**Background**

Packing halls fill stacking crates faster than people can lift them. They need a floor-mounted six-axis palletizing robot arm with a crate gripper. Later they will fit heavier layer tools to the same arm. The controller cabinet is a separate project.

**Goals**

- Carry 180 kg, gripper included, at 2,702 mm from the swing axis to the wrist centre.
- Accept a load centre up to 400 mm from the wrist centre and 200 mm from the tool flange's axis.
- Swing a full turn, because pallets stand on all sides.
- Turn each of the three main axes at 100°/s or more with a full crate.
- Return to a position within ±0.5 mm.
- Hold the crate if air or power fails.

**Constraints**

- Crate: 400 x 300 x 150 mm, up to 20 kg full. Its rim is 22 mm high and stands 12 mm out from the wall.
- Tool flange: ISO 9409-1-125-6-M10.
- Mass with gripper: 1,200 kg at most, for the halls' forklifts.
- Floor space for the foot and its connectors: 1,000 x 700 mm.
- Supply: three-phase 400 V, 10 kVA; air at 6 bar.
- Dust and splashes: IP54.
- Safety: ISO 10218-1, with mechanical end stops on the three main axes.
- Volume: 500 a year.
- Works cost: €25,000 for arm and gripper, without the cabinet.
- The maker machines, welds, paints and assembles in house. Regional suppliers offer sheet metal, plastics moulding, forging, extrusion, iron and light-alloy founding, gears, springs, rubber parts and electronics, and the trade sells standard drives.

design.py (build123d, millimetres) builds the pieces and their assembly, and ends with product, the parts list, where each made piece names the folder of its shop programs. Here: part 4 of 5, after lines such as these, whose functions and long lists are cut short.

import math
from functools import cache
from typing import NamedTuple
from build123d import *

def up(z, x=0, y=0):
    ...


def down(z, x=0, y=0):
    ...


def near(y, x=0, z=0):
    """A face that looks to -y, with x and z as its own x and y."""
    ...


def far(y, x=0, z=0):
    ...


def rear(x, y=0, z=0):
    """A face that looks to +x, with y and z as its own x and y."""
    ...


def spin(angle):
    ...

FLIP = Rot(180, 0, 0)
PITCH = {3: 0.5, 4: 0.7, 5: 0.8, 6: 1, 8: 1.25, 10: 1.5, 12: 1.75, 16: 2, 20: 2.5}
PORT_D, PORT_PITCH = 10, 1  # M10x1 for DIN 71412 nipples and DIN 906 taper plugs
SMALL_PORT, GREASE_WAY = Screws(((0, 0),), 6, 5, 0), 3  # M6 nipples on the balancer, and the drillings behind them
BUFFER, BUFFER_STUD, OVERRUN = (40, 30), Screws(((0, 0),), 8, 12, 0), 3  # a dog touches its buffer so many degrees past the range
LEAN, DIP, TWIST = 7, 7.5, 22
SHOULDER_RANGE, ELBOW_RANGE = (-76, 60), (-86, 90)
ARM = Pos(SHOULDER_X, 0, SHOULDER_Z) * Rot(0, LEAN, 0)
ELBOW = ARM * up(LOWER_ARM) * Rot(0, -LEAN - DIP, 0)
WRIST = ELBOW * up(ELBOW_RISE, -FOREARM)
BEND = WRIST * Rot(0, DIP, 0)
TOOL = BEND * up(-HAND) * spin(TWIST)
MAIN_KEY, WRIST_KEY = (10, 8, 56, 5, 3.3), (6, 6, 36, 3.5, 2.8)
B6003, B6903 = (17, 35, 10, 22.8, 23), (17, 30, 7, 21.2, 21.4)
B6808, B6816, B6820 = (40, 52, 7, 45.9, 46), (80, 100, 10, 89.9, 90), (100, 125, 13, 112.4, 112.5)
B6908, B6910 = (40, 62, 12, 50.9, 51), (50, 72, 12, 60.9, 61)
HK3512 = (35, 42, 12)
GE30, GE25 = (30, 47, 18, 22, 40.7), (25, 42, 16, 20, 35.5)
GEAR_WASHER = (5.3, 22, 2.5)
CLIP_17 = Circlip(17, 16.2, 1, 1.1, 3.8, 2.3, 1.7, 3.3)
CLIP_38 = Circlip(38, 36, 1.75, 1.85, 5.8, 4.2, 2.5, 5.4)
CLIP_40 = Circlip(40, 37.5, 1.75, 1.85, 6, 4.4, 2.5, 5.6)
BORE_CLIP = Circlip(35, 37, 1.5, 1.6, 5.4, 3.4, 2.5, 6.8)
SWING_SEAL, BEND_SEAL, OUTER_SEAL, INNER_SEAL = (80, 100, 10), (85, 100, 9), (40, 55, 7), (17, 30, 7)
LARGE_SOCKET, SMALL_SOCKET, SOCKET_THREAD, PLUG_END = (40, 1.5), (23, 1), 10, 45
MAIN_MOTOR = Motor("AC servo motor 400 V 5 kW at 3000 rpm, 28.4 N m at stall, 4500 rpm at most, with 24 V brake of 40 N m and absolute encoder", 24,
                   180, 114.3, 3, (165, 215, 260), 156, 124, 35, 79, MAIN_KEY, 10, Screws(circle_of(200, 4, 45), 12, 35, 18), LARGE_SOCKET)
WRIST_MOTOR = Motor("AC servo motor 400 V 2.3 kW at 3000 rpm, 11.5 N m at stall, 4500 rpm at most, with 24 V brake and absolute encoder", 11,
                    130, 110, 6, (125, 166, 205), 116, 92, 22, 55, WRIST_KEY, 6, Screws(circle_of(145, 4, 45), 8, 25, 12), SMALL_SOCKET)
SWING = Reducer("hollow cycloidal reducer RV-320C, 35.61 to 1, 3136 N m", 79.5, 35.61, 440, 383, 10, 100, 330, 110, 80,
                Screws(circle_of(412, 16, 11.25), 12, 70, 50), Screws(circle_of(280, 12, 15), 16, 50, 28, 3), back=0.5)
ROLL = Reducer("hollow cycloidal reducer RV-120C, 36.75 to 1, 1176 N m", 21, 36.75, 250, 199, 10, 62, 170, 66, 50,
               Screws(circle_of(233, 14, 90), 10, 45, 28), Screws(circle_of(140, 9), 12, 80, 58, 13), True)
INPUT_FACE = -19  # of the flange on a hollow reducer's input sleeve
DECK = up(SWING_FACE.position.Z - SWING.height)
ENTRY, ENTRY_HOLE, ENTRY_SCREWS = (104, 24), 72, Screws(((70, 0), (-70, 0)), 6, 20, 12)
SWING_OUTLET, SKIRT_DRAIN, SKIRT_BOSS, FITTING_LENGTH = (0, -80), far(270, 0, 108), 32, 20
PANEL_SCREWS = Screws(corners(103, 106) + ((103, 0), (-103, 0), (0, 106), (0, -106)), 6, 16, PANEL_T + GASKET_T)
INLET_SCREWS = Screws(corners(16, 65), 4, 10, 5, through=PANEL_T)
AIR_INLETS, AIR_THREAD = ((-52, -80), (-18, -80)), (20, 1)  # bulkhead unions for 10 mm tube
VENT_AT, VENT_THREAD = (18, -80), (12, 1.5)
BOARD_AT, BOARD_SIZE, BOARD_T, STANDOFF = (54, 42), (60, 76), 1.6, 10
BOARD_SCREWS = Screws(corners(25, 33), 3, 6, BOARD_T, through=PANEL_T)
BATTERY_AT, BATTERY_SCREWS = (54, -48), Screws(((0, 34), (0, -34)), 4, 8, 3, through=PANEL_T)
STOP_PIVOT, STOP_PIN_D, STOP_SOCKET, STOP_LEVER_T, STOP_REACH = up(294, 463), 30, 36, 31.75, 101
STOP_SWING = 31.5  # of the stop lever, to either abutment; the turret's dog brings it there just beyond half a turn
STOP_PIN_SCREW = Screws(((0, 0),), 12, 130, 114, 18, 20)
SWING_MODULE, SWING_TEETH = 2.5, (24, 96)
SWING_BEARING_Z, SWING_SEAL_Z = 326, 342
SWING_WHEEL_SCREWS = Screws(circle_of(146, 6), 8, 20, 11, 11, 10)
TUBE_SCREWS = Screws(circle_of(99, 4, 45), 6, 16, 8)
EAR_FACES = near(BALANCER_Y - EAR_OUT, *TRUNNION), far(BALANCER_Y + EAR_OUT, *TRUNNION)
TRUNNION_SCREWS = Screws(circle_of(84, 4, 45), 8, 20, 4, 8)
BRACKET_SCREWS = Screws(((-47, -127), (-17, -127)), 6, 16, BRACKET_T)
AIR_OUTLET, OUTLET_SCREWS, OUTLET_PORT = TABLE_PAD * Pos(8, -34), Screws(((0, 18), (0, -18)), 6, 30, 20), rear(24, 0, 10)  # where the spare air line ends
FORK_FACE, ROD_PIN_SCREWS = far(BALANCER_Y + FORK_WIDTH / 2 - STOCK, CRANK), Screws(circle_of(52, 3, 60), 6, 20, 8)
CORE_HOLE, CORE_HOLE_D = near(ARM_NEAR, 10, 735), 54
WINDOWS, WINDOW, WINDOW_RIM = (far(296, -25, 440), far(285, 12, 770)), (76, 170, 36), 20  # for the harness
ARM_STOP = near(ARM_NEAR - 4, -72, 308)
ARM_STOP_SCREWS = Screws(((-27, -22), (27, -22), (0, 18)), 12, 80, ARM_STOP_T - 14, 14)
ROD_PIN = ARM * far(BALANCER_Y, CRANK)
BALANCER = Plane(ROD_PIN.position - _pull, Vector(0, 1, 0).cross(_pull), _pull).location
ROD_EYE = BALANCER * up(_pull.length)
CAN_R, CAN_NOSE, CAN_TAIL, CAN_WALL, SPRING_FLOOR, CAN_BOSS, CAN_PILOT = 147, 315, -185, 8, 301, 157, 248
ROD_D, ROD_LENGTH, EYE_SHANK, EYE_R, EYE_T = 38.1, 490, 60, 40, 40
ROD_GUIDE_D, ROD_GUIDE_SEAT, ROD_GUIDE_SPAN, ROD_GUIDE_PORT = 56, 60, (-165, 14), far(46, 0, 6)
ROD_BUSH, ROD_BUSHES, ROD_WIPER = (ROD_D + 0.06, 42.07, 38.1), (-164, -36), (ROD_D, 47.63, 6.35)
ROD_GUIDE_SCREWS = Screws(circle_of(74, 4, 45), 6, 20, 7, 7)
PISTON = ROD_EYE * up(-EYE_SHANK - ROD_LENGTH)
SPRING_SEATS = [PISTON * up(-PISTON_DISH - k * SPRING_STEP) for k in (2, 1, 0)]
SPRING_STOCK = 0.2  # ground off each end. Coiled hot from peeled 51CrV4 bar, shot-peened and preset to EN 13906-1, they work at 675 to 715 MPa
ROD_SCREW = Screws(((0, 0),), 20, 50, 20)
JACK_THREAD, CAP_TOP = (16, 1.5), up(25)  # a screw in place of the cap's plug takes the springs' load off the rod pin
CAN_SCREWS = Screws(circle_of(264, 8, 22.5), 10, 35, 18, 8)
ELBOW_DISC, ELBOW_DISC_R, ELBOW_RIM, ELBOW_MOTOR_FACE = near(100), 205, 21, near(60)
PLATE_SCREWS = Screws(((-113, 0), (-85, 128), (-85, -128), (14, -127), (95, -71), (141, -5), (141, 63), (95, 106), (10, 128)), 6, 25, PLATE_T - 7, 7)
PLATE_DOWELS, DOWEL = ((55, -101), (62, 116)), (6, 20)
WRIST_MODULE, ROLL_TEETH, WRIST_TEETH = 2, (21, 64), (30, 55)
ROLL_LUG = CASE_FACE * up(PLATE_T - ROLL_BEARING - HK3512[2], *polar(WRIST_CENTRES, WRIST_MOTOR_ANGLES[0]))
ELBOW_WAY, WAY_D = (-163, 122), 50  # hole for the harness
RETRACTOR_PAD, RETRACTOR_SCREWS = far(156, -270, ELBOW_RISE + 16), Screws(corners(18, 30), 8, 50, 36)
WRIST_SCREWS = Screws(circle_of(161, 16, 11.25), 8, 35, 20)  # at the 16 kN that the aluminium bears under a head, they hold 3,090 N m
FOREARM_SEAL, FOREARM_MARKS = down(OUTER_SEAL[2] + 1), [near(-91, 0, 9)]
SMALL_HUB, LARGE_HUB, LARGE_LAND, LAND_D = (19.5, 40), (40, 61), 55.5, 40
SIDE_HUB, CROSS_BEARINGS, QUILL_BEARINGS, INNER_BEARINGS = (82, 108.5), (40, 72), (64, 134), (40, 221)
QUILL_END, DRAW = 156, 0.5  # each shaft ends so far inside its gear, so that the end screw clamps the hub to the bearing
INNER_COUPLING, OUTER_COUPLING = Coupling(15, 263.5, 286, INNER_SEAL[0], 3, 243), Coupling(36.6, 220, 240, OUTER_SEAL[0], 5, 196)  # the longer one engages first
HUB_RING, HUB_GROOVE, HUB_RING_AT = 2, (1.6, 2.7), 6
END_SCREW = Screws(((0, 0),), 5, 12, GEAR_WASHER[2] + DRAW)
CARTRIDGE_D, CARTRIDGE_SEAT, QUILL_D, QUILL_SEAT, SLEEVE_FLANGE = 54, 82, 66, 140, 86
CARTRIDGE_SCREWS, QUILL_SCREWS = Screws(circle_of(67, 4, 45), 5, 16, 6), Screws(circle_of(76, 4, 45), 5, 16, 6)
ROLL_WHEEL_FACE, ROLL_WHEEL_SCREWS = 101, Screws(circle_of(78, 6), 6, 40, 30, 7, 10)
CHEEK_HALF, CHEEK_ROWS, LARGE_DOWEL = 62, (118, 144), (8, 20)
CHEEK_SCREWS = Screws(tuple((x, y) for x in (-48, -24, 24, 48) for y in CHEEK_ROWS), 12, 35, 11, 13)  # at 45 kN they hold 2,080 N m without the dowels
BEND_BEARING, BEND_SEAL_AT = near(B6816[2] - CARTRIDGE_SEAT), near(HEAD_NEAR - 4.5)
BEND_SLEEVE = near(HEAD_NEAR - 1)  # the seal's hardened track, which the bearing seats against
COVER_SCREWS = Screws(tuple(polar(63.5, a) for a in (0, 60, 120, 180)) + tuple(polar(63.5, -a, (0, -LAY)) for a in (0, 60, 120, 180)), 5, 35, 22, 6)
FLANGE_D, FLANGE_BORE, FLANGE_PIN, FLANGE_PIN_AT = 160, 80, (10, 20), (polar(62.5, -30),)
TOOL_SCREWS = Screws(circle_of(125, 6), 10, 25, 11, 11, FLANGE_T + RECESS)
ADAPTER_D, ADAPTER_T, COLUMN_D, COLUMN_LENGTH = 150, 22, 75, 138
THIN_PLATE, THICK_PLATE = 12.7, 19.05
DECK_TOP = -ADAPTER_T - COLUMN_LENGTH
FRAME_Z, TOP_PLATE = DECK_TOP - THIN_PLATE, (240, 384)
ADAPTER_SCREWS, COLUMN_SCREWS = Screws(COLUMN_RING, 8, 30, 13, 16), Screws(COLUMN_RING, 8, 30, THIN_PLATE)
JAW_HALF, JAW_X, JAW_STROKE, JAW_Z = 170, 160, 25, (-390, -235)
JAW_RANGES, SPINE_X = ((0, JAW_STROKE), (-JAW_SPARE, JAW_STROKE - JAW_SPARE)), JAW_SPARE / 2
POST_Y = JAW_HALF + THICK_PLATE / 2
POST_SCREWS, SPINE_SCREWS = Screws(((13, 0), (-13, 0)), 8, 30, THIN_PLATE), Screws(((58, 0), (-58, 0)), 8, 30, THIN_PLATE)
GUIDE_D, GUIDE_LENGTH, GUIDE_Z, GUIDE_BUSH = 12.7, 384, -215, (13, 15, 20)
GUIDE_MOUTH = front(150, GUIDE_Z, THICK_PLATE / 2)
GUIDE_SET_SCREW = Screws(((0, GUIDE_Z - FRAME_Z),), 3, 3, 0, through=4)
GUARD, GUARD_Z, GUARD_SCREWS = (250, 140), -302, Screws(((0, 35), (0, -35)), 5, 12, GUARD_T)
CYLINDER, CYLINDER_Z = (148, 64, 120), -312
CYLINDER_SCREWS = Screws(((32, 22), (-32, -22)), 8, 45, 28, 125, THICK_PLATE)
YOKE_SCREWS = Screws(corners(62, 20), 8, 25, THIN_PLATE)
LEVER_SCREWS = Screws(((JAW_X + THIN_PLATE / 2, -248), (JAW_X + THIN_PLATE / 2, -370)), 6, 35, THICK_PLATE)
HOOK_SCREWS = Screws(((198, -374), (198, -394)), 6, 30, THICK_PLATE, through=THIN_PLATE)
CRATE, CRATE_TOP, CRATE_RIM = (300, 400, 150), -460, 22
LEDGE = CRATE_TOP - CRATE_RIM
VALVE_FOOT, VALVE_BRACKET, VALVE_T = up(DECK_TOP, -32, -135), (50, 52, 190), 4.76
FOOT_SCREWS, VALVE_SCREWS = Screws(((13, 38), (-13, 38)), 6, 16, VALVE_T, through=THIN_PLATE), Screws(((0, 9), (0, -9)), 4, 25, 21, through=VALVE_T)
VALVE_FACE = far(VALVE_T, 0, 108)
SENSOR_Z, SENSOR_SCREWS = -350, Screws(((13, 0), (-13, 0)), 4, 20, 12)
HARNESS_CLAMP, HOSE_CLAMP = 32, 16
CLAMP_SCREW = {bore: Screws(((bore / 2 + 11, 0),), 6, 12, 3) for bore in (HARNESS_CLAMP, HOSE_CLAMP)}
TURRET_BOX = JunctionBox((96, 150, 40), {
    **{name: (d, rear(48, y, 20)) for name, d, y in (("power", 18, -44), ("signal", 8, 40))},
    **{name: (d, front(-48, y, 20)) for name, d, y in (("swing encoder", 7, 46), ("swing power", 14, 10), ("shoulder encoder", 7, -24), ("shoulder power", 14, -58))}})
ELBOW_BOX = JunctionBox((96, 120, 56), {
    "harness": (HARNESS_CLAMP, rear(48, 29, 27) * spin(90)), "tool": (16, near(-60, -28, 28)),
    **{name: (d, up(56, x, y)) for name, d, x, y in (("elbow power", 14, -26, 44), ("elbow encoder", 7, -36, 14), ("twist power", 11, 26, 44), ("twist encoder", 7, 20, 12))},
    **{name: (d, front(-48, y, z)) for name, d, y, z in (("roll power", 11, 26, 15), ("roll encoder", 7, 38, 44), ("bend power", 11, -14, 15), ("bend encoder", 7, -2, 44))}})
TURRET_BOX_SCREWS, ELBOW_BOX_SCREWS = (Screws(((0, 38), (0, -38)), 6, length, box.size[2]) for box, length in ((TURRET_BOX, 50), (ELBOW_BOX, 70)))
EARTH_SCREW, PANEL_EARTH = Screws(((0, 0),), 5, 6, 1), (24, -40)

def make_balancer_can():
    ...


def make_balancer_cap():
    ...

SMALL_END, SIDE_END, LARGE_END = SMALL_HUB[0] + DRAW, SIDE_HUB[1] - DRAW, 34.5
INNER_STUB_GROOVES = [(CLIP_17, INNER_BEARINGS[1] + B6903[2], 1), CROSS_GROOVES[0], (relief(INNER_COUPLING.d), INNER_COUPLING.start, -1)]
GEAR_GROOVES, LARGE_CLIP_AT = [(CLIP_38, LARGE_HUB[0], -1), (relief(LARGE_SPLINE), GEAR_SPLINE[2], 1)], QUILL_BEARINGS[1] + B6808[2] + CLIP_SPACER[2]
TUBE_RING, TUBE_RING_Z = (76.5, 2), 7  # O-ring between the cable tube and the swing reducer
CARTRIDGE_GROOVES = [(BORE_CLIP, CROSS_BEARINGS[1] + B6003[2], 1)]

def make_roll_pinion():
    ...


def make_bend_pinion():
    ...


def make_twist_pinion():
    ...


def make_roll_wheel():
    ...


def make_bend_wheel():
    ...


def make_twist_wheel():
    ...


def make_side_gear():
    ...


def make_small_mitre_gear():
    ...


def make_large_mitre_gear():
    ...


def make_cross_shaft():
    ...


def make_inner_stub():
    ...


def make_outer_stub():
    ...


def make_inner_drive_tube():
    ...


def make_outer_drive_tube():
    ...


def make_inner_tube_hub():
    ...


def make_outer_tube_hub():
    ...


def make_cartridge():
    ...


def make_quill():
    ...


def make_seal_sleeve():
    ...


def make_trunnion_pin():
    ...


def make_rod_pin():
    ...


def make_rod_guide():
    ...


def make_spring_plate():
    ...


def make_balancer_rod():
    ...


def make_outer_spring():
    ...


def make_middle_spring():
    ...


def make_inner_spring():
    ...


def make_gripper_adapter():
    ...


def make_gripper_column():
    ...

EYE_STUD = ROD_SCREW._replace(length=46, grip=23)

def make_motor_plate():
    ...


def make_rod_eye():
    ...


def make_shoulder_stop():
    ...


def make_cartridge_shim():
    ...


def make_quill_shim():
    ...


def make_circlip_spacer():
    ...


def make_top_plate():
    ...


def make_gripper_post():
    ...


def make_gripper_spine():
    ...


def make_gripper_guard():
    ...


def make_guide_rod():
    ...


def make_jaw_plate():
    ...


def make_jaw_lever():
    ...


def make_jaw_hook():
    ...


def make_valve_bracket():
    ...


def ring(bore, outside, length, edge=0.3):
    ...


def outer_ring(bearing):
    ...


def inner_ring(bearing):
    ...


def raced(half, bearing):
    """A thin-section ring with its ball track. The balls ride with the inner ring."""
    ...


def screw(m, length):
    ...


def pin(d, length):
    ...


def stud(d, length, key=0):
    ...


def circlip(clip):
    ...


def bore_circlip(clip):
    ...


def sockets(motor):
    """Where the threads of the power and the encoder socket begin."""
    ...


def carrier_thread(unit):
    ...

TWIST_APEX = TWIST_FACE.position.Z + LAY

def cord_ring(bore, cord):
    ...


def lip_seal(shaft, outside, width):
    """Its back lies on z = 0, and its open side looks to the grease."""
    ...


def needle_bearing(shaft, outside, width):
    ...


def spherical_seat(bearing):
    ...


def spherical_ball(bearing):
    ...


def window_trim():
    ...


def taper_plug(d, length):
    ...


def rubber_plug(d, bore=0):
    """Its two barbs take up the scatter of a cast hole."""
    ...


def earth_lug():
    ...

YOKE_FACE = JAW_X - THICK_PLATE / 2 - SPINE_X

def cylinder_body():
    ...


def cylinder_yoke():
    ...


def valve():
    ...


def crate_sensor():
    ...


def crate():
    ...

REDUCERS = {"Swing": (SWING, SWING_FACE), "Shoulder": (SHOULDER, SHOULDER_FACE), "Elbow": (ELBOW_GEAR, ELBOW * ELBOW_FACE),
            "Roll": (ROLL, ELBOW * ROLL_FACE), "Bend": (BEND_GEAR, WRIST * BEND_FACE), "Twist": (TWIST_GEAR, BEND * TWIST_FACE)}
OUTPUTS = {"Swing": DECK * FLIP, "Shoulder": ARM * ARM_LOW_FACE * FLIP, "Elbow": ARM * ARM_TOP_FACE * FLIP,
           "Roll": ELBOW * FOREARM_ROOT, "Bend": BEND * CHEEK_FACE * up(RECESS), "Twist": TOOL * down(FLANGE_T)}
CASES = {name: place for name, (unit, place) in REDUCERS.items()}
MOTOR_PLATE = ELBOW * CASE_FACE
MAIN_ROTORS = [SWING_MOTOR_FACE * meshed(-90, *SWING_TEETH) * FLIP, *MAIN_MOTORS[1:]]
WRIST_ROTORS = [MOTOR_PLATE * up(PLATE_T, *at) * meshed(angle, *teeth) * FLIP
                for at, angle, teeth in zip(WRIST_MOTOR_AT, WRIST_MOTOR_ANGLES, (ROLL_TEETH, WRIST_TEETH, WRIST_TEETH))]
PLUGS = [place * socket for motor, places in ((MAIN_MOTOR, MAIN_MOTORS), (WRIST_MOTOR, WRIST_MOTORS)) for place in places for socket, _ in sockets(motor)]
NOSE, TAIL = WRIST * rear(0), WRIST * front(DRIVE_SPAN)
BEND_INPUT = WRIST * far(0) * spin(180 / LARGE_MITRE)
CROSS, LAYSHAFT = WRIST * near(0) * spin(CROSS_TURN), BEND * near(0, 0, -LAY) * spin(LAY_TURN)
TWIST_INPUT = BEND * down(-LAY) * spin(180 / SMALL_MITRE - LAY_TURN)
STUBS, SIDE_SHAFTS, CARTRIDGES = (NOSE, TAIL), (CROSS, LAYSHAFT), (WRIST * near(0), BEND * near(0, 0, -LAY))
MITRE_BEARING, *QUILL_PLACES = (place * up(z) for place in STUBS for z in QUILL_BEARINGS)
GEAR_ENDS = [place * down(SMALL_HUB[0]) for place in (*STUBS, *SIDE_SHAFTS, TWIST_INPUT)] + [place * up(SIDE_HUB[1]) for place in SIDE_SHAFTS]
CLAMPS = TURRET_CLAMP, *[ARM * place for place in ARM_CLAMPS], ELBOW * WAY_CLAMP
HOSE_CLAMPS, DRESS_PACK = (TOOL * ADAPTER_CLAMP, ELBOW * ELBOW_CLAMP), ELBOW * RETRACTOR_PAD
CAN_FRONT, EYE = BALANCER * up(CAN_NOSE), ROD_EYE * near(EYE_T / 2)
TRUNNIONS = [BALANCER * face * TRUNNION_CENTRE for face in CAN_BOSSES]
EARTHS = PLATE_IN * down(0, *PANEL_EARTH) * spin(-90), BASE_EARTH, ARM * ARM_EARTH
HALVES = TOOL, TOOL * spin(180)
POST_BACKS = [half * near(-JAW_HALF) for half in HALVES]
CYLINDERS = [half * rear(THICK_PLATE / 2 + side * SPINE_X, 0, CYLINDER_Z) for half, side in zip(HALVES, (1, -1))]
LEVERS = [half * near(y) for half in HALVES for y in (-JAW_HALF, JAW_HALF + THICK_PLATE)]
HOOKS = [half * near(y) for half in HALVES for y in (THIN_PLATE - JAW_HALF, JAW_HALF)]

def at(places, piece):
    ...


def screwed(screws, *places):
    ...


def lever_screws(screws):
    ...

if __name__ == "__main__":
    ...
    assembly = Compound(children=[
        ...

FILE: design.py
        *screwed(RETRACTOR_SCREWS, DRESS_PACK),  # Retractor screw
        *screwed(CLAMP_SCREW[HARNESS_CLAMP], *CLAMPS),  # Clamp screw
        *screwed(CLAMP_SCREW[HOSE_CLAMP], *HOSE_CLAMPS),  # Clamp screw
        *at([ARM * place for place in WINDOWS], window_trim()),  # Window grommet
        *at(EARTHS, earth_lug()),  # Earth lug
        *screwed(EARTH_SCREW, *EARTHS),  # Earth screw
        ELBOW * far(100 + ELBOW_RIM, *ELBOW_WAY) * rubber_plug(WAY_D, WAY_D - 8),  # Harness grommet-1
        ARM * CORE_HOLE * rubber_plug(CORE_HOLE_D),  # Core plug-1
        ARM * ARM_STOP * make_shoulder_stop(),  # Shoulder stop-1
        *screwed(ARM_STOP_SCREWS, ARM * ARM_STOP),  # Shoulder stop screw

        BALANCER * make_balancer_can(),  # Balancer can-1
        BALANCER * down(CAN_TAIL) * make_balancer_cap(),  # Balancer cap-1
        *screwed(CAN_SCREWS, BALANCER * down(CAN_TAIL)),  # Balancer screw
        CAN_FRONT * make_rod_guide(),  # Rod guide-1
        *screwed(ROD_GUIDE_SCREWS, CAN_FRONT),  # Rod guide screw
        *at([CAN_FRONT * up(z) for z in ROD_BUSHES], ring(*ROD_BUSH)),  # Rod bush
        CAN_FRONT * up(ROD_GUIDE_SPAN[1] - ROD_WIPER[2]) * lip_seal(*ROD_WIPER),  # Rod wiper-1
        BALANCER * down(CAN_TAIL) * CAP_TOP * taper_plug(JACK_THREAD[0], 10),  # Cap plug-1
        *at(TRUNNIONS, spherical_seat(GE30)),  # Trunnion bearing
        *at(TRUNNIONS, spherical_ball(GE30)),  # Trunnion bearing ball
        *at(EAR_FACES, make_trunnion_pin()),  # Trunnion pin
        *screwed(TRUNNION_SCREWS, *EAR_FACES),  # Trunnion screw
        PISTON * make_balancer_rod(),  # Balancer rod-1
        PISTON * make_spring_plate(),  # Spring plate-1
        *screwed(ROD_SCREW, PISTON * FLIP),  # Rod screw
        SPRING_SEATS[0] * up(-SPRING_STOCK) * make_outer_spring(),  # Outer spring-1
        SPRING_SEATS[1] * up(-SPRING_STOCK) * make_middle_spring(),  # Middle spring-1
        SPRING_SEATS[2] * up(-SPRING_STOCK) * make_inner_spring(),  # Inner spring-1
        EYE * make_rod_eye(),  # Rod eye-1
        ROD_EYE * up(EYE_STUD.grip - EYE_SHANK) * stud(EYE_STUD.m, EYE_STUD.length),  # Rod stud-1
        ROD_EYE * near(0) * spherical_seat(GE25),  # Eye bearing-1
        ROD_PIN * spherical_ball(GE25),  # Eye bearing ball-1
        ARM * FORK_FACE * make_rod_pin(),  # Rod pin-1
        *screwed(ROD_PIN_SCREWS, ARM * FORK_FACE),  # Rod pin screw

        MOTOR_PLATE * make_motor_plate(),  # Motor plate-1
        *screwed(PLATE_SCREWS, MOTOR_PLATE),  # Motor plate screw
        WRIST_ROTORS[0] * make_roll_pinion(),  # Roll pinion-1
        ELBOW * ROLL_LUG * needle_bearing(*HK3512),  # Nose bearing-1
        WRIST_ROTORS[1] * make_bend_pinion(),  # Bend pinion-1
        WRIST_ROTORS[2] * make_twist_pinion(),  # Twist pinion-1
        TAIL * make_roll_wheel(),  # Roll wheel-1
        *screwed(ROLL_WHEEL_SCREWS, TAIL * down(ROLL_WHEEL_FACE)),  # Roll wheel screw
        TAIL * make_bend_wheel(),  # Bend wheel-1
        TAIL * make_twist_wheel(),  # Twist wheel-1
        *at(STUBS, make_outer_stub()),  # Outer stub
        *at(STUBS, make_inner_stub()),  # Inner stub
        NOSE * make_outer_drive_tube(),  # Outer drive tube-1
        *at(STUBS, make_outer_tube_hub()),  # Outer tube hub
        *at([place * up(OUTER_COUPLING.mouth + HUB_RING_AT) for place in STUBS], cord_ring(OUTER_COUPLING.track, HUB_RING)),  # Outer hub O-ring
        NOSE * make_inner_drive_tube(),  # Inner drive tube-1
        *at(STUBS, make_inner_tube_hub()),  # Inner tube hub
        *at([place * up(INNER_COUPLING.mouth + HUB_RING_AT) for place in STUBS], cord_ring(INNER_COUPLING.track, HUB_RING)),  # Inner hub O-ring
        NOSE * make_quill(),  # Quill-1
        NOSE * up(QUILL_SEAT) * make_quill_shim(),  # Quill shim-1
        *at([NOSE * down(QUILL_END), OUTPUTS["Roll"] * FOREARM_SEAL], lip_seal(*OUTER_SEAL)),  # Outer stub seal
        *at([place * down(OUTER_COUPLING.end) for place in STUBS], lip_seal(*INNER_SEAL)),  # Inner stub seal
        *screwed(QUILL_SCREWS, NOSE * up(QUILL_SEAT)),  # Quill screw
        MITRE_BEARING * raced(outer_ring, B6908),  # Mitre bearing outer-1
        MITRE_BEARING * raced(inner_ring, B6908),  # Mitre bearing inner-1
        *at(QUILL_PLACES, raced(outer_ring, B6808)),  # Quill bearing outer
        *at(QUILL_PLACES, raced(inner_ring, B6808)),  # Quill bearing inner
        *at([place * up(z) for place in STUBS for z in INNER_BEARINGS], outer_ring(B6903)),  # Stub bearing outer
        *at([place * up(z) for place in STUBS for z in INNER_BEARINGS], inner_ring(B6903)),  # Stub bearing inner
        *at([place * down(LARGE_HUB[0]) for place in (*STUBS, BEND_INPUT)], circlip(CLIP_38)),  # Gear circlip
        *at([place * down(LARGE_CLIP_AT) for place in STUBS], make_circlip_spacer()),  # Circlip spacer
        *at([place * up(LARGE_CLIP_AT) for place in STUBS], circlip(CLIP_40)),  # Large circlip
        *at([place * up(INNER_STUB_GROOVES[0][1]) for place in STUBS], circlip(CLIP_17)),  # Small circlip
        *at((NOSE, BEND_INPUT), make_large_mitre_gear()),  # Large mitre gear
        *at((NOSE, *SIDE_SHAFTS, TWIST_INPUT), make_small_mitre_gear()),  # Small mitre gear
        *at(SIDE_SHAFTS, make_cross_shaft()),  # Cross shaft
        *at(SIDE_SHAFTS, make_side_gear()),  # Side gear
        *at(CARTRIDGES, make_cartridge()),  # Cartridge
        *at([place * up(CARTRIDGE_SEAT) for place in CARTRIDGES], make_cartridge_shim()),  # Cartridge shim
        *screwed(CARTRIDGE_SCREWS, *[place * up(CARTRIDGE_SEAT) for place in CARTRIDGES]),  # Cartridge screw
        *at([place * up(z) for place in CARTRIDGES for z in CROSS_BEARINGS], outer_ring(B6003)),  # Cross bearing outer
        *at([place * up(z) for place in CARTRIDGES for z in CROSS_BEARINGS], inner_ring(B6003)),  # Cross bearing inner
        *at([place * up(CARTRIDGE_GROOVES[0][1]) for place in CARTRIDGES], bore_circlip(BORE_CLIP)),  # Bore circlip
        *at(GEAR_ENDS, ring(*GEAR_WASHER)),  # Gear washer
        *at([place * up(GEAR_WASHER[2]) for place in GEAR_ENDS], screw(END_SCREW.m, END_SCREW.length)),  # Gear screw
        WRIST * BEND_BEARING * raced(outer_ring, B6816),  # Bend bearing outer-1
        WRIST * BEND_BEARING * raced(inner_ring, B6816),  # Bend bearing inner-1
        BEND * BEND_SEAL_AT * lip_seal(*BEND_SEAL),  # Bend seal-1
        WRIST * BEND_SLEEVE * make_seal_sleeve(),  # Seal sleeve-1

        TOOL * make_gripper_adapter(),  # Gripper adapter-1
        TOOL * down(0) * up(-FLANGE_PIN[1] / 2, *FLANGE_PIN_AT[0]) * pin(*FLANGE_PIN),  # Tool dowel-1
        *screwed(TOOL_SCREWS, TOOL * FLIP),  # Tool screw
        TOOL * up(DECK_TOP) * make_gripper_column(),  # Gripper column-1
        *screwed(ADAPTER_SCREWS, TOOL * up(-ADAPTER_T)),  # Adapter screw
        TOOL * up(FRAME_Z) * make_top_plate(),  # Top plate-1
        *screwed(COLUMN_SCREWS, TOOL * down(DECK_TOP)),  # Column screw
        *at([back * Pos(0, FRAME_Z) for back in POST_BACKS], make_gripper_post()),  # Gripper post
        TOOL * rear(SPINE_X - THICK_PLATE / 2, 0, FRAME_Z) * make_gripper_spine(),  # Gripper spine-1
        *screwed(POST_SCREWS, *[half * up(FRAME_Z, 0, -POST_Y) for half in HALVES]),  # Frame screw
        *screwed(SPINE_SCREWS, TOOL * up(FRAME_Z, SPINE_X) * spin(90)),  # Frame screw
        *at([back * down(0, 0, GUARD_Z) for back in POST_BACKS], make_gripper_guard()),  # Gripper guard
        *screwed(GUARD_SCREWS, *[back * down(0, 0, GUARD_Z) for back in POST_BACKS]),  # Guard screw
        *at([half * rear(0, -POST_Y, GUIDE_Z) for half in HALVES], make_guide_rod()),  # Guide rod
        *at([half * far(GUIDE_D / 2 + GUIDE_SET_SCREW.length - POST_Y, 0, GUIDE_Z) for half in HALVES], stud(GUIDE_SET_SCREW.m, GUIDE_SET_SCREW.length, 1.5)),  # Guide set screw
        *at(CYLINDERS, cylinder_body()),  # Air cylinder body
        *at([half * rear(JAW_X - YOKE_FACE, 0, CYLINDER_Z) for half in HALVES], cylinder_yoke()),  # Air cylinder rod
        *screwed(CYLINDER_SCREWS, *CYLINDERS),  # Cylinder screw
        *at([half * rear(JAW_X) for half in HALVES], make_jaw_plate()),  # Jaw plate
        *screwed(YOKE_SCREWS, *[half * rear(JAW_X, 0, CYLINDER_Z) for half in HALVES]),  # Jaw screw
        *at(LEVERS, make_jaw_lever()),  # Jaw lever
        *at([place * GUIDE_MOUTH * FLIP for place in LEVERS], ring(*GUIDE_BUSH)),  # Guide bush
        *lever_screws(LEVER_SCREWS),  # Lever screw
        *at(HOOKS, make_jaw_hook()),  # Jaw hook
        *lever_screws(HOOK_SCREWS),  # Hook screw
        TOOL * VALVE_FOOT * make_valve_bracket(),  # Valve bracket-1
        *screwed(FOOT_SCREWS, TOOL * VALVE_FOOT),  # Valve bracket screw
        TOOL * VALVE_FOOT * VALVE_FACE * valve(),  # Solenoid valve-1
        *screwed(VALVE_SCREWS, TOOL * VALVE_FOOT * VALVE_FACE),  # Valve screw
        POST_BACKS[0] * up(THICK_PLATE, 0, SENSOR_Z) * crate_sensor(),  # Crate sensor-1
        *screwed(SENSOR_SCREWS, POST_BACKS[0] * up(THICK_PLATE, 0, SENSOR_Z)),  # Sensor screw
        TOOL * up(CRATE_TOP - CRATE[2]) * crate(),  # Crate-1
    ])

    WHITE, BLACK, GREY = "#eceae4 paint", "#17181b paint", "#c4c8d0 paint"
    IRON, A356, ALUMINIUM, GEAR_STEEL, C45, S235, DC01 = ("ductile iron", "aluminium A356", "aluminium 6061-T6", "case-hardening steel 16MnCr5",
                                                          "steel C45", "mild steel S235", "steel DC01")
    AXES = list(REDUCERS)

    def point(place, *p):
        return list((place * Pos(*p)).position) if p else list(place.position)

    def way(place, *v):
        return list((place * Pos(*(v or (0, 0, 1)))).position - place.position)

    def some(name, *numbers):
        return [f"{name}-{k}" for k in numbers]

    def every(name, count, after=0):
        return some(name, *range(after + 1, after + count + 1))

    def pins(*numbers):
        return some("Dowel", *numbers) + some("Diamond pin", *numbers)

    def large_pins(*numbers):
        return some("Large dowel", *numbers) + some("Large diamond pin", *numbers)

    def made(material, finish, *names):
        return {name: {"folder": name.lower().replace(" ", "_"), "material": material, "finish": finish} for name in names}

    def bought(name, material, finish, grams, threads=None):
        return {"bought": name, "material": material, "finish": finish, "grams": round(grams, 1), **({"threads": threads} if threads else {})}

    def threads(d, depth, place=Pos(), points=((0, 0),), pitch=None, male=False):
        return [{"male": male, "d": d, "pitch": pitch or PITCH[d], "from": point(place, *p, 0), "to": point(place, *p, -depth)} for p in points]

    pieces = {
        **made(IRON, WHITE, "Base", "Turret", "Lower arm", "Wrist body", "Bend cheek", "Balancer can", "Balancer cap"),
        **made(A356, WHITE, "Elbow housing", "Forearm", "Bend housing", "Side cover"),  # the foundry tempers them to T6
        **made(GEAR_STEEL, "grey steel", "Swing pinion", "Roll pinion", "Bend pinion", "Twist pinion", "Swing wheel", "Roll wheel", "Bend wheel", "Twist wheel",
               "Side gear", "Small mitre gear", "Large mitre gear", "Seal sleeve", "Inner tube hub", "Outer tube hub"),
        **made(C45, "bright steel", "Cross shaft", "Inner stub", "Outer stub", "Cartridge", "Quill", "Spring plate", "Main shaft cap", "Wrist shaft cap"),
        **made(C45, "zinc steel", "Tool flange", "Stop pin", "Stop lever", "Rod eye", "Rod guide"),
        **made(GEAR_STEEL, WHITE, "Trunnion pin", "Rod pin"),
        **made("structural steel S355", "bright steel", "Inner drive tube", "Outer drive tube"),
        **made(DC01, "bright steel", "Cartridge shim", "Quill shim", "Circlip spacer"),
        **made("structural steel S355", "phosphated steel", "Cable tube"),
        **made("hardened shaft steel", "chrome", "Balancer rod", "Guide rod"),
        **made("spring steel", "blackened steel", "Outer spring", "Middle spring", "Inner spring"),
        **made(ALUMINIUM, WHITE, "Motor plate", "Top plate", "Gripper post", "Jaw lever"),
        **made(ALUMINIUM, "aluminium", "Gripper adapter", "Gripper column", "Gripper spine", "Jaw plate"),
        **made(S235, WHITE, "Connector plate", "Junction bracket", "Jaw hook", "Valve bracket", "Shoulder stop"),
        **made(DC01, GREY, "Junction cover", "Gripper guard"),
        **made("foam", "black rubber", "Connector gasket"),
        **made("FR4", "green plastic", "Battery board"),

        **{name: {"bought": f"ISO4762 M{s.m}x{s.length}", "finish": "blackened steel"} for name, s in {
            "Wrist screw": WRIST_SCREWS, "Cheek screw": CHEEK_SCREWS, "Cover screw": COVER_SCREWS, "Panel screw": PANEL_SCREWS, "Connector screw": INLET_SCREWS,
            "Board screw": BOARD_SCREWS, "Battery screw": BATTERY_SCREWS, "Stop pin screw": STOP_PIN_SCREW, "Tube screw": TUBE_SCREWS,
            "Main motor screw": MAIN_MOTOR.screws, "Wrist motor screw": WRIST_MOTOR.screws, "Swing wheel screw": SWING_WHEEL_SCREWS, "Bracket screw": BRACKET_SCREWS,
            "Turret box screw": TURRET_BOX_SCREWS, "Elbow box screw": ELBOW_BOX_SCREWS, "Entry screw": ENTRY_SCREWS, "Outlet screw": OUTLET_SCREWS, "Retractor screw": RETRACTOR_SCREWS,
            "Clamp screw": CLAMP_SCREW[HOSE_CLAMP], "Shoulder stop screw": ARM_STOP_SCREWS, "Balancer screw": CAN_SCREWS,
            "Trunnion screw": TRUNNION_SCREWS, "Rod screw": ROD_SCREW, "Rod guide screw": ROD_GUIDE_SCREWS, "Earth screw": EARTH_SCREW,
            "Rod pin screw": ROD_PIN_SCREWS, "Motor plate screw": PLATE_SCREWS, "Roll wheel screw": ROLL_WHEEL_SCREWS,
            "Quill screw": QUILL_SCREWS, "Cartridge screw": CARTRIDGE_SCREWS, "Gear screw": END_SCREW, "Tool screw": TOOL_SCREWS, "Adapter screw": ADAPTER_SCREWS,
            "Column screw": COLUMN_SCREWS, "Frame screw": POST_SCREWS, "Guard screw": GUARD_SCREWS, "Cylinder screw": CYLINDER_SCREWS, "Jaw screw": YOKE_SCREWS,
            "Lever screw": LEVER_SCREWS, "Hook screw": HOOK_SCREWS, "Valve bracket screw": FOOT_SCREWS, "Valve screw": VALVE_SCREWS, "Sensor screw": SENSOR_SCREWS,
            **{f"{axis} case screw": unit.case_screws for axis, (unit, _) in REDUCERS.items()},
            **{f"{axis} carrier screw": unit.carrier_screws for axis, (unit, _) in REDUCERS.items()}}.items()},
        **{name: {"bought": size} for name, size in {
            "Main shaft screw": "ISO4762 M10x60", "Long pinion screw": "ISO4762 M6x70", "Pinion screw": "ISO4762 M6x30", "Guide set screw": "ISO4026 M3x3",
            "Dowel": "ISO2338 6x20", "Large dowel": "ISO2338 8x20", "Tool dowel": "ISO2338 10x20", "Rod stud": "ROD M20x46"}.items()},
        **{f"{name} bearing {side}": {"bought": size} for name, size in (("Cross", "BEARING 6003"), ("Stub", "BEARING 6903")) for side in ("outer", "inner")},
        **{f"{name} bearing {side}": bought(f"thin section ball bearing {b[0]} x {b[1]} x {b[2]}, radial, sealed", "bearing steel", "ground steel", grams / 2)
           for name, b, grams in (("Mitre", B6908, 110), ("Quill", B6808, 32), ("Bend", B6816, 150), ("Swing", B6820, 310), ("Pinion", B6910, 130))
           for side in ("outer", "inner")},
        **{name: bought(f"parallel key DIN6885 A {k[0]} x {k[1]} x {k[2]}, steel C45", C45, "bright steel", k[0] * k[1] * k[2] * 0.0074)
           for name, k in (("Main shaft key", MAIN_KEY), ("Wrist shaft key", WRIST_KEY))},
        **{name: bought(f"diamond locating pin {d} x {length}, hardened, shank p6, relieved head e7", "steel", "ground steel", grams)
           for name, (d, length), grams in (("Diamond pin", DOWEL, 3.5), ("Large diamond pin", LARGE_DOWEL, 6))},
        "Nose bearing": bought("drawn cup needle bearing HK3512, 35 x 42 x 12", "bearing steel", "ground steel", 27),
        **{name + part: bought(f"spherical plain bearing GE{b[0]}, {b[0]} x {b[1]} x {b[3]}, PTFE fabric liner, sealed, {rating} kN dynamic", "bearing steel", "ground steel", grams / 2)
           for name, b, rating, grams in (("Trunnion bearing", GE30, 110, 150), ("Eye bearing", GE25, 85, 110)) for part in ("", " ball")},
        **{name: bought(f"rotary shaft seal {s[0]} x {s[1]} x {s[2]}, type A, FKM", "rubber", "black rubber", grams) for name, s, grams in (
            ("Swing seal", SWING_SEAL, 60), ("Bend seal", BEND_SEAL, 36), ("Outer stub seal", OUTER_SEAL, 15), ("Inner stub seal", INNER_SEAL, 7))},
        "Rod wiper": bought("press-in rod wiper 1-1/2 x 1-7/8 x 1/4 inch, NBR in a steel case", "rubber", "black rubber", 8),
        "Buffer": bought("rubber stop buffer 40 x 30, 70 Shore A, one stud M8 x 12", "rubber", "black rubber", 70, threads(BUFFER_STUD.m, BUFFER_STUD.length, male=True)),
        "Gear washer": bought("thick large washer 5.3 x 22 x 2.5", "steel", "zinc steel", 7),
        **{name: {**bought(f"{kind} {c.d} x {c.thickness}, groove {c.groove} x {c.slot}", "spring steel", "blackened steel", grams), "flexible": True} for name, kind, c, grams in (
            ("Small circlip", "shaft circlip DIN 471", CLIP_17, 0.8), ("Gear circlip", "shaft circlip DIN 471", CLIP_38, 5.6),
            ("Large circlip", "shaft circlip DIN 471", CLIP_40, 6), ("Bore circlip", "bore circlip DIN 472", BORE_CLIP, 3.3))},
        **{name: bought(f"wrapped composite bush {b[0]:g} x {b[1]} x {b[2]}", lining, "bronze", grams)
           for name, b, lining, grams in (("Rod bush", ROD_BUSH, "POM-lined bronze", 62), ("Guide bush", GUIDE_BUSH, "PTFE-lined bronze", 7))},
        "Small grease nipple": bought("grease nipple M6x1, DIN 71412 A, straight", "zinc steel", "zinc steel", 2.7, threads(SMALL_PORT.m, 5.5, male=True)),
        "Grease nipple": bought("grease nipple M10x1, DIN 71412 A, straight", "zinc steel", "zinc steel", 6.1, threads(PORT_D, 5.5, pitch=PORT_PITCH, male=True)),
        "Drain plug": bought("taper screw plug DIN906 M10x1, steel, hexagon socket 5", "steel", "zinc steel", 4, threads(PORT_D, 8, pitch=PORT_PITCH, male=True)),
        "Cap plug": bought("taper screw plug DIN906 M16x1.5, steel, hexagon socket 8", "steel", "zinc steel", 13, threads(JACK_THREAD[0], 10, pitch=JACK_THREAD[1], male=True)),
        "Air fitting": bought("push-in bulkhead union M20x1, 10 mm tube, 10 bar", "brass", "nickel", 60, threads(AIR_THREAD[0], 30, pitch=AIR_THREAD[1], male=True)),
        "Drain fitting": bought("push-in straight fitting M10x1, 10 mm tube, 16 bar", "brass", "nickel", 24, threads(PORT_D, 8, pitch=PORT_PITCH, male=True)),
        "Vent plug": bought("pressure relief vent M12x1.5, IP67, opens at 0.1 bar", "PA6", "black plastic", 3, threads(VENT_THREAD[0], 8, pitch=VENT_THREAD[1], male=True)),
        "Air outlet": bought("air outlet block with self-closing coupling DN 7.2 and push-in port for 10 mm tube, 10 bar", "aluminium", "aluminium", 95),
        "Cable entry": bought("split cable entry plate with gasket and six strain-relieving grommets, 8 to 20 mm, IP65", "PA6", "light grey plastic", 150),
        "Standoff": bought("hexagon standoff M3 x 10, male and female", "brass", "brass", 2, threads(3, 4.5, male=True) + threads(3, 6, up(STANDOFF))),
        "Core plug": bought("rubber blanking plug 54", "rubber", "black rubber", 20),
        "Harness grommet": bought("push-in rubber grommet 50 x 42", "rubber", "black rubber", 14),
        "Window grommet": bought("rubber edge grommet strip for 20 mm walls, 430 long", "rubber", "black rubber", 48),
        "Tube O-ring": {"bought": f"ORING {TUBE_RING[0]}x{TUBE_RING[1]}"},
        **{f"{side} hub O-ring": {"bought": f"ORING {coupling.track}x{HUB_RING}"} for side, coupling in (("Inner", INNER_COUPLING), ("Outer", OUTER_COUPLING))},
        "Panel spacer": bought("round spacer M6 x 3, plain, outside 10", "steel", "zinc steel", 1.1),
        "Earth lug": bought("bare crimp ring terminal M5, 4-6 mm2", "copper", "tin", 1.4),
        "Power connector": bought("heavy-duty connector size 24B, bulkhead housing with keyed insert, 500 V, 9 x 70 A, 9 x 40 A, 12 x 10 A and earth", "aluminium", "grey paint", 420),
        "Signal connector": bought("heavy-duty connector size 24B, bulkhead housing with keyed insert, 48 x 10 A", "aluminium", "grey paint", 360),
        "Battery pack": bought("primary lithium battery pack 3.6 V 8.5 Ah, with fuse, lead and plug", "ABS", "black plastic", 75),
        **{name: bought(f"harness junction box with spring terminals and {len(box.glands)} cable glands, 500 V 76 A, IP65", "PA6", "light grey plastic", grams)
           for name, box, grams in (("Turret junction box", TURRET_BOX, 520), ("Elbow junction box", ELBOW_BOX, 600))},
        **{name: bought(f"P-clip {bore} mm, band 20 wide, rubber-lined steel, M6", "steel", "zinc steel", grams)
           for name, bore, grams in (("Harness clamp", HARNESS_CLAMP, 29), ("Hose clamp", HOSE_CLAMP, 18))},
        "Conduit retractor": bought("dress pack retract unit with 16 mm air and signal conduit, closed housing, pays out 700 against 40 to 90 N", "aluminium", WHITE, 3200),
        "Motor plug": bought("circular connector plug M23, keyed, 30 A, IP67, with cable gland", "zinc", "black plastic", 90,
                             threads(SMALL_SOCKET[0], SOCKET_THREAD, FLIP, pitch=SMALL_SOCKET[1])),
        "Power plug": bought("circular connector plug M40, keyed, 70 A, IP67, with cable gland", "zinc", "black plastic", 280,
                             threads(LARGE_SOCKET[0], SOCKET_THREAD, FLIP, pitch=LARGE_SOCKET[1])),
        "Solenoid valve": bought("pneumatic solenoid valve 5/2, 24 V DC 3 W, two coils, with push-in ports, a 3 bar regulator in one of them, and sensor socket", "aluminium", "aluminium", 260),
        "Crate sensor": bought("photoelectric proximity sensor 24 V 30 mA, range 300", "ABS", "dark grey plastic", 20),
        "Crate": {**bought("stacking crate 400 x 300 x 150", "PP", "#5f82e6 plastic", 1100), "prop": True},
    }
    for name in ("Wrist", "Cheek", "Cover", "Trunnion", "Balancer", "Shoulder stop", "Motor plate", "Roll case", "Bend case", "Bend carrier", "Twist case"):
        pieces[f"{name} screw"]["finish"] = WHITE  # painted over with the arm
    CYLINDER_NAME = "guided air cylinder 50 x 25 with spring-applied rod lock, long bearings, two reed switches, 1178 N at 6 bar"
    pieces["Air cylinder body"] = bought(CYLINDER_NAME, "aluminium", "aluminium", 2300)
    pieces["Air cylinder rod"] = bought(CYLINDER_NAME, "steel", "bright steel", 1600, threads(YOKE_SCREWS.m, 16, up(YOKE_FACE), YOKE_SCREWS.points))
    for size, motor in (("Main", MAIN_MOTOR), ("Wrist", WRIST_MOTOR)):
        couplings = [t for place, (d, pitch) in sockets(motor) for t in threads(d, SOCKET_THREAD, place * up(SOCKET_THREAD), pitch=pitch, male=True)]
        pieces[f"{size} motor stator"] = bought(motor.name, "steel", BLACK, motor.kg * 560, couplings)
        pieces[f"{size} motor rotor"] = bought(motor.name, "steel", "bright steel", motor.kg * 260, threads(motor.tip_thread, 24, up(motor.shaft_length)))
        pieces[f"{size} motor brake"] = bought(motor.name, "steel", BLACK, motor.kg * 155)
        pieces[f"{size} motor encoder"] = bought(motor.name, "aluminium", "#23262d paint", motor.kg * 25)
    INPUT_GRAMS = {"Swing": 2500, "Shoulder": 850, "Elbow": 850, "Roll": 620, "Bend": 950, "Twist": 220}
    input_threads = {"Swing": threads(8, 10, down(INPUT_FACE), SWING_WHEEL_SCREWS.points), "Roll": threads(6, 10, down(INPUT_FACE), ROLL_WHEEL_SCREWS.points),
                     "Twist": threads(END_SCREW.m, 13, down(TWIST_APEX + SMALL_END))}
    for axis, (unit, _) in REDUCERS.items():
        output = [] if unit.through_bolted else threads(unit.carrier_screws.m, carrier_thread(unit), up(unit.height), unit.carrier_screws.points)
        if unit is SWING:
            output += threads(TUBE_SCREWS.m, 11, up(unit.height), TUBE_SCREWS.points) + threads(PORT_D, 10, up(unit.height), (SWING_OUTLET,), PORT_PITCH)
        pieces[f"{axis} reducer case"] = bought(unit.name, "alloy steel", WHITE, unit.kg * 380)
        pieces[f"{axis} reducer carrier"] = bought(unit.name, "bearing steel", "grey steel", unit.kg * 620 - INPUT_GRAMS[axis], output)
        pieces[f"{axis} reducer input"] = bought(unit.name, "alloy steel", "bright steel", INPUT_GRAMS[axis], input_threads.get(axis))
        pieces[f"{axis} O-ring"] = {"bought": f"ORING {unit.pilot - 5}x3"}

    def stator(size, k):
        """The standing parts of a motor, with its screws and plugs."""
        return [f"{size} motor {part}-{k}" for part in ("stator", "brake", "encoder")] + every(f"{size} motor screw", 4, 4 * k - 4) + plugs(size, k)

    def plugs(size, k):
        return every("Motor plug", 2, 2 * k + 1) if size == "Wrist" else [f"Power plug-{k}", f"Motor plug-{k}"]

    # size and number of each axis's motor, the gear on its shaft, and the screw that holds this
    MOTORS = {"Swing": ("Main", 1, "Swing pinion-1", "Main shaft screw-1"), "Shoulder": ("Main", 2, "Shoulder reducer input-1", "Main shaft screw-2"),
              "Elbow": ("Main", 3, "Elbow reducer input-1", "Main shaft screw-3"), "Roll": ("Wrist", 1, "Roll pinion-1", "Long pinion screw-1"),
              "Bend": ("Wrist", 2, "Bend pinion-1", "Pinion screw-1"), "Twist": ("Wrist", 3, "Twist pinion-1", "Pinion screw-2")}
    ROTORS = dict(zip(AXES, MAIN_ROTORS + WRIST_ROTORS))

    def case_screws(axis):
        return every(f"{axis} case screw", len(REDUCERS[axis][0].case_screws.points))

    def carrier_screws(axis):
        return every(f"{axis} carrier screw", len(REDUCERS[axis][0].carrier_screws.points))

    def case(axis):
        return [f"{axis} reducer case-1", f"{axis} O-ring-1", *case_screws(axis)]

    def carrier(axis):
        return [f"{axis} reducer carrier-1", *carrier_screws(axis)]

    def ports(*numbers):
        return some("Grease nipple", *numbers) + some("Drain plug", *numbers)

    def gear_ends(*numbers):
        return some("Gear washer", *numbers) + some("Gear screw", *numbers)

    def jaw(k):
        return [f"Air cylinder rod-{k + 1}", f"Jaw plate-{k + 1}", *[c for name in ("Jaw lever", "Guide bush", "Jaw hook") for c in every(name, 2, 2 * k)],
                *[c for name in ("Jaw screw", "Lever screw", "Hook screw") for c in every(name, 4, 4 * k)]]

    SPRINGS = "Outer spring-1", "Middle spring-1", "Inner spring-1"
    bodies = {
        "base": ["Base-1"],
        "stop lever": ["Stop lever-1"],
        "turret": ["Turret-1", *case("Swing"), *case("Shoulder"), *stator("Main", 1), *stator("Main", 2), *ports(1, 2), "Swing bearing outer-1", "Swing seal-1",
                   "Pinion bearing outer-1", "Junction bracket-1", *every("Bracket screw", 2), "Turret junction box-1", "Junction cover-1", *every("Turret box screw", 2),
                   "Cable entry-2", *some("Entry screw", 3, 4), "Air outlet-1", *every("Outlet screw", 2),
                   "Harness clamp-1", "Clamp screw-1", *every("Trunnion pin", 2), *every("Trunnion screw", 8), *every("Trunnion bearing ball", 2), *every("Buffer", 2)],
        "swing wheel": ["Swing wheel-1", "Swing reducer input-1", *every("Swing wheel screw", 6), "Swing bearing inner-1"],
        "lower arm": ["Lower arm-1", *carrier("Shoulder"), *carrier("Elbow"), *some("Harness clamp", 2, 3), *some("Clamp screw", 2, 3), "Core plug-1", *every("Window grommet", 2),
                      "Shoulder stop-1", *every("Shoulder stop screw", 3), "Rod pin-1", *every("Rod pin screw", 3), "Eye bearing ball-1", "Earth lug-3", "Earth screw-3"],
        "balancer": ["Balancer can-1", "Balancer cap-1", *every("Balancer screw", 8), *every("Trunnion bearing", 2), *SPRINGS, "Cap plug-1",
                     "Rod guide-1", *every("Rod guide screw", 4), *every("Rod bush", 2), "Rod wiper-1", "Small grease nipple-1"],
        "balancer rod": ["Balancer rod-1", "Spring plate-1", "Rod screw-1", "Rod eye-1", "Rod stud-1", "Eye bearing-1"],
        "elbow": ["Elbow housing-1", *case("Elbow"), *case("Roll"), *stator("Main", 3), *[c for k in (1, 2, 3) for c in stator("Wrist", k)], *ports(3, 4),
                  "Motor plate-1", *every("Motor plate screw", 9), *pins(1), "Elbow junction box-1", *every("Elbow box screw", 2), "Nose bearing-1",
                  "Hose clamp-2", "Harness clamp-4", *some("Clamp screw", 4, 6), "Conduit retractor-1", *every("Retractor screw", 4), "Harness grommet-1", *some("Buffer", 3, 4)],
        "roll wheel": ["Roll wheel-1", "Roll reducer input-1", *every("Roll wheel screw", 6), *some("Quill bearing outer", 2, 3)],
        "forearm": ["Forearm-1", "Wrist body-1", *every("Wrist screw", 16), *carrier("Roll"), *case("Bend"), "Drain plug-6",
                    "Quill-1", "Quill shim-1", *every("Quill screw", 4), "Mitre bearing outer-1", "Quill bearing outer-1", *every("Outer stub seal", 2),
                    "Cartridge-1", "Cartridge shim-1", *every("Cartridge screw", 4), *some("Cross bearing outer", 1, 2), "Bore circlip-1", "Bend bearing inner-1", "Seal sleeve-1"],
        "bend shaft": ["Outer drive tube-1", *every("Outer tube hub", 2), *every("Outer stub", 2), "Bend wheel-1", "Large mitre gear-1", *every("Gear circlip", 2), *every("Outer hub O-ring", 2),
                       "Mitre bearing inner-1", *every("Quill bearing inner", 3), *every("Stub bearing outer", 4), *every("Inner stub seal", 2),
                       *every("Circlip spacer", 2), *every("Large circlip", 2)],
        "bend input": ["Bend reducer input-1", "Large mitre gear-2", "Gear circlip-3"],
        "twist shaft": ["Inner drive tube-1", *every("Inner tube hub", 2), *every("Inner stub", 2), "Twist wheel-1", "Small mitre gear-1", *every("Stub bearing inner", 4),
                        *every("Small circlip", 2), *every("Inner hub O-ring", 2), *gear_ends(1, 2)],
        "cross shaft": ["Cross shaft-1", "Small mitre gear-2", "Side gear-1", *some("Cross bearing inner", 1, 2), *gear_ends(3, 6)],
        "hand": ["Bend housing-1", "Bend cheek-1", "Side cover-1", *every("Cheek screw", 8), *every("Cover screw", 8), *large_pins(1), *carrier("Bend"),
                 *case("Twist"), *ports(5), "Cartridge-2", "Cartridge shim-2", *every("Cartridge screw", 4, 4), *some("Cross bearing outer", 3, 4), "Bore circlip-2",
                 "Bend bearing outer-1", "Bend seal-1", "Drain plug-7"],
        "layshaft": ["Cross shaft-2", "Small mitre gear-3", "Side gear-2", *some("Cross bearing inner", 3, 4), *gear_ends(4, 7)],
        "twist input": ["Twist reducer input-1", "Small mitre gear-4", *gear_ends(5)],
        "gripper": ["Tool flange-1", *carrier("Twist"), "Gripper adapter-1", "Tool dowel-1", *every("Tool screw", 6), "Gripper column-1", *every("Adapter screw", 6),
                    *large_pins(2, 3), *pins(2, 3, 4), "Hose clamp-1", "Clamp screw-5",
                    "Top plate-1", *every("Column screw", 6), *every("Gripper post", 2), "Gripper spine-1", *every("Frame screw", 6), *every("Gripper guard", 2),
                    *every("Guard screw", 4), *every("Guide rod", 2), *every("Guide set screw", 2), *every("Air cylinder body", 2), *every("Cylinder screw", 4),
                    "Valve bracket-1", *every("Valve bracket screw", 2), "Solenoid valve-1", *every("Valve screw", 2), "Crate sensor-1", *every("Sensor screw", 2)],
        "right jaw": jaw(0), "left jaw": jaw(1), "crate": ["Crate-1"],
        **{f"{axis.lower()} rotor": [f"{size} motor rotor-{k}", f"{size} shaft key-{k}", f"{size} shaft cap-{k}", gear, bolt] for axis, (size, k, gear, bolt) in MOTORS.items()},
    }
    bodies["swing rotor"].append("Pinion bearing inner-1")

    def joint(name, on, place, moves=None, kind="hinge", **more):
        return {"name": name, "type": kind, "on": on, "moves": moves or name, "at": point(place), "axis": way(place), **more}

    def travel(low, high, drawn):
        return [low - drawn, high - drawn]

    # The six axes' ranges are the controller's. Shoulder and elbow have buffers just beyond theirs, and the user narrows these with blocks on the rings of tapped holes.
    joints = [
        joint("swing", "base", DECK, "turret", range=[-180, 180]),
        joint("shoulder", "turret", ARM * far(0), "lower arm", range=travel(*SHOULDER_RANGE, LEAN)),  # backward the stop block meets the turret at 69
        joint("elbow", "lower arm", ELBOW * far(0), range=travel(*ELBOW_RANGE, -LEAN - DIP)),
        joint("roll", "elbow", OUTPUTS["Roll"], "forearm", range=[-360, 360]),
        joint("bend", "forearm", WRIST * far(0), "hand", range=travel(-130, 130, DIP - 90)),
        joint("twist", "hand", TOOL * FLIP, "gripper", range=travel(-360, 360, -TWIST)),
        joint("right jaw", "gripper", CYLINDERS[0], kind="slide", range=JAW_RANGES[0]),
        joint("left jaw", "gripper", CYLINDERS[1], kind="slide", range=JAW_RANGES[1]),
        joint("crate", "gripper", TOOL * down(LEDGE), kind="slide", range=[0, 80], comes_out=True, holds_by=["Jaw hook-1", "Crate-1"],
              after={"right jaw": JAW_RANGES[0][1], "left jaw": JAW_RANGES[1][1]}),  # its rim lies on the four hooks, clamped between their faces
        joint("stop lever", "base", STOP_PIVOT, range=[-STOP_SWING, STOP_SWING]),
        joint("balancer", "turret", BALANCER * far(0)),
        joint("balancer rod", "balancer", BALANCER * up(CAN_NOSE), kind="slide", range=[-5, 225]),
        joint("swing wheel", "turret", down(SWING_BEARING_Z)), joint("roll wheel", "elbow", TAIL * up(ROLL_WHEEL_FACE)),
        joint("bend shaft", "forearm", NOSE), joint("bend input", "forearm", BEND_INPUT), joint("twist shaft", "forearm", NOSE),
        joint("cross shaft", "forearm", CROSS), joint("layshaft", "hand", LAYSHAFT), joint("twist input", "hand", TWIST_INPUT),
        *[joint(f"{axis.lower()} rotor", "turret" if axis in AXES[:2] else "elbow", place) for axis, place in ROTORS.items()],
    ]

    def couple(follows, drive, ratio, *between):
        return {"follows": follows, "drive": drive, "ratio": ratio, "between": between}

    def reduced(follows, axis, sense):
        return {**couple(follows, axis.lower(), sense * REDUCERS[axis][0].ratio, f"{axis} reducer input-1", f"{axis} reducer carrier-1"), "unit": True}

    # The wrist is differential: the bend and twist rotors also follow the roll angle, and the cross shaft the bend angle
    couples = [
        reduced("swing wheel", "Swing", -1), couple("swing rotor", "swing wheel", -SWING_TEETH[1] / SWING_TEETH[0], "Swing pinion-1", "Swing wheel-1"),
        reduced("shoulder rotor", "Shoulder", 1), reduced("elbow rotor", "Elbow", -1),
        reduced("roll wheel", "Roll", -1), couple("roll rotor", "roll wheel", -ROLL_TEETH[1] / ROLL_TEETH[0], "Roll pinion-1", "Roll wheel-1"),
        reduced("bend input", "Bend", 1), couple("bend shaft", "bend input", -1, "Large mitre gear-1", "Large mitre gear-2"),
        couple("bend rotor", "bend shaft", WRIST_TEETH[1] / WRIST_TEETH[0], "Bend pinion-1", "Bend wheel-1"),
        reduced("twist input", "Twist", 1), couple("layshaft", "twist input", -1, "Small mitre gear-3", "Small mitre gear-4"),
        couple("cross shaft", "layshaft", -1, "Side gear-1", "Side gear-2"), couple("twist shaft", "cross shaft", -1, "Small mitre gear-1", "Small mitre gear-2"),
        couple("twist rotor", "twist shaft", WRIST_TEETH[1] / WRIST_TEETH[0], "Twist pinion-1", "Twist wheel-1"),
    ]

    # The lesser of what motor x ratio x 0.8 (0.75 through the wrist) gives and what the reducer bears. The motors peak at 71 and 28.7 N m,
    # and the amplifier limits the elbow's to 56 N m. The balancer adds its own moment to the shoulder's. The wrist's allowed moments,
    # 1,000, 1,000 and 618 N m, lie within the motors' continuous torque and under two thirds of the reducers' peak.
    # Rated torques hold at low speed, and top speeds with light loads; between them the controller keeps to the motors' 5 and 2.3 kW over a cycle.
    RATINGS = {"Swing": (3136, 7840, 125), "Shoulder": (4370, 10900, 115), "Elbow": (4370, 8700, 125), "Roll": (1030, 2570, 182), "Bend": (784, 1960, 175), "Twist": (412, 1029, 265)}
    # The twist motor turns with the roll axis as well as with the bend axis
    drives = [{"joint": axis.lower(), "by": [f"{size} motor stator-{k}", f"{size} motor rotor-{k}"], **dict(zip(("rated", "peak", "speed"), RATINGS[axis])), "brake": True,
               **{"Bend": {"with": "roll"}, "Twist": {"with": "bend"}}.get(axis, {})} for axis, (size, k, _, _) in MOTORS.items()]
    drives += [{"joint": name, "by": [f"Air cylinder body-{k}", f"Air cylinder rod-{k}"], "rated": closing, "peak": 1178, "speed": 100, "brake": True}
               for k, name, closing in ((1, "right jaw", 990), (2, "left jaw", 495))]

    # Seals, wrapped bushes and m6 dowels bring their own oversize to H7 holes, and keys sit tight in their shafts; all have nominal sizes here
    # Screws are class 12.9, set with threadlocker; motor flanges, the motor plate, the forearm's root, the quill and the side cover go on with liquid gasket
    joins = [[a, b, "press"] for a, b in (
        ("Swing bearing inner-1", "Swing wheel-1"), ("Swing seal-1", "Turret-1"), ("Pinion bearing inner-1", "Swing pinion-1"),
        ("Bend seal-1", "Bend housing-1"), ("Bend bearing inner-1", "Wrist body-1"), ("Core plug-1", "Lower arm-1"),
        ("Harness grommet-1", "Elbow housing-1"), ("Nose bearing-1", "Elbow housing-1"), ("Rod wiper-1", "Rod guide-1"),
        ("Eye bearing-1", "Rod eye-1"), ("Seal sleeve-1", "Wrist body-1"),
        ("Large mitre gear-1", "Outer stub-1"), ("Bend wheel-1", "Outer stub-2"), ("Large mitre gear-2", "Bend reducer input-1"),
        ("Outer stub seal-1", "Quill-1"), ("Outer stub seal-2", "Forearm-1"), ("Tool dowel-1", "Tool flange-1"),
        ("Mitre bearing inner-1", "Outer stub-1"), ("Quill bearing inner-1", "Outer stub-1"), ("Quill bearing inner-2", "Outer stub-2"), ("Quill bearing inner-3", "Outer stub-2"),
        *[pair for k in (1, 2) for pair in (
            (f"Trunnion bearing-{k}", "Balancer can-1"), (f"Rod bush-{k}", "Rod guide-1"), (f"Window grommet-{k}", "Lower arm-1"),
            (f"Inner stub seal-{k}", f"Outer stub-{k}"))],
        *[(copy, holder) for copies, holder in ((pins(1), "Elbow housing-1"), (pins(2), "Gripper post-1"), (pins(3), "Gripper post-2"), (pins(4), "Gripper spine-1"),
                                                (large_pins(1), "Bend housing-1"), (large_pins(2, 3), "Gripper column-1")) for copy in copies],
        *[pair for k, n in ((1, 1), (2, 1), (3, 2), (4, 2)) for pair in (
            (f"Stub bearing inner-{k}", f"Inner stub-{n}"), (f"Cross bearing inner-{k}", f"Cross shaft-{n}"), (f"Guide bush-{k}", f"Jaw lever-{k}"))])]
    joins += [[f"{side} tube hub-{k}", f"{side} drive tube-1", "weld"] for side in ("Inner", "Outer") for k in (1, 2)]

    def put(copies, place, distance=130):
        """Comes in against the z of place."""
        return {"put": [copies] if isinstance(copies, str) else copies, "from": way(place), "travel": distance}

    def unit(name, first, steps, place, distance):
        """Built on the bench, then put in as one."""
        return [{"group": name, "steps": [{"put": [first] if isinstance(first, str) else first}, *steps]}, put(f"@{name}", place, distance)]

    def beside_forearm(copies, screws, place):
        """In from the side, then along the forearm into their holes."""
        return [{"put": [copy], "path": [way(place, 0, 0, screws.length + 5), way(place, *p, 0)]} for copy, p in zip(copies, screws.points)]

    def rings(name, k):
        return [f"{name} bearing outer-{k}", f"{name} bearing inner-{k}"]

    def end_screw(k):
        return [put(name, GEAR_ENDS[k - 1], 40) for name in gear_ends(k)]

    def earth_steps(k, distance=40):
        return [put(f"Earth {part}-{k}", EARTHS[k - 1], distance) for part in ("lug", "screw")]

    def reducer_steps(axis, steps=()):
        place = CASES[axis]
        parts = [f"{axis} reducer {part}-1" for part in ("case", "carrier", "input")[:3 if steps else 2]]
        screws = beside_forearm(case_screws(axis), ROLL.case_screws, place) if axis == "Roll" else [put(case_screws(axis), place, 75)]
        return [*unit(f"{axis.lower()} reducer", parts, [put(f"{axis} O-ring-1", place * FLIP, 80), *steps], place, 300), *screws]

    def motor_steps(axis):
        (size, k, gear, bolt), shaft = MOTORS[axis], ROTORS[axis]
        fitted = unit("swing pinion", gear, [put(rings("Pinion", 1), shaft * FLIP)], shaft, 130) if axis == "Swing" else [put(gear, shaft)]
        steps = [put(f"{size} shaft key-{k}", shaft * rear(0), 30), *fitted, put(f"{size} shaft cap-{k}", shaft), put(bolt, shaft),
                 put(plugs(size, k), PLUGS[2 * AXES.index(axis)], 30)]
        return [*unit(f"{axis.lower()} motor", [f"{size} motor {part}-{k}" for part in ("stator", "rotor", "brake", "encoder")], steps, shaft * FLIP, 300),
                put(every(f"{size} motor screw", 4, 4 * k - 4), shaft * FLIP, 280)]

    def cartridge_steps(k):
        shaft = SIDE_SHAFTS[k - 1]
        spindle = [put(rings("Cross", 2 * k - 1), shaft * FLIP), put(rings("Cross", 2 * k), shaft)]
        steps = [*unit(f"spindle {k}", f"Cross shaft-{k}", spindle, shaft, 100), put(f"Bore circlip-{k}", shaft), put(f"Small mitre gear-{k + 1}", shaft * FLIP),
                 *end_screw(k + 2), put(f"Cartridge shim-{k}", shaft * FLIP)]
        return [*unit(f"cartridge {k}", f"Cartridge-{k}", steps, shaft, 150), put(every("Cartridge screw", 4, 4 * k - 4), shaft)]

    def stub_steps(k):
        """Both stubs of one end, into the quill or the roll wheel. Each bearing is pressed by its inner ring."""
        shaft = STUBS[k - 1]
        by_gear = (rings("Mitre", 1), rings("Quill", 2))[k - 1]
        return [*unit(f"outer stub {k}", f"Outer stub-{k}", [put(by_gear, shaft, 200)], shaft * FLIP, 220),
                put(rings("Quill", 2 * k - 1), shaft), put(f"Circlip spacer-{k}", shaft), put(f"Large circlip-{k}", shaft),
                *unit(f"inner stub {k}", f"Inner stub-{k}", [put(rings("Stub", 2 * k - 1), shaft * FLIP)], shaft * FLIP, 290),
                put(rings("Stub", 2 * k), shaft), put(f"Small circlip-{k}", shaft), put(f"Inner stub seal-{k}", shaft)]

    def through_head(copy, draw):
        """In through the wrist's open side, then back onto the shaft."""
        return {"put": [copy], "path": [way(WRIST, -draw, 0, 0), way(WRIST, 0, 150, 0)]}

    def tube_steps(side):
        steps = [put(f"{side} {part}-{k}", end) for part in ("tube hub", "hub O-ring") for k, end in ((1, TAIL), (2, NOSE))]
        return unit(f"{side.lower()} tube", f"{side} drive tube-1", steps, TAIL, 950)
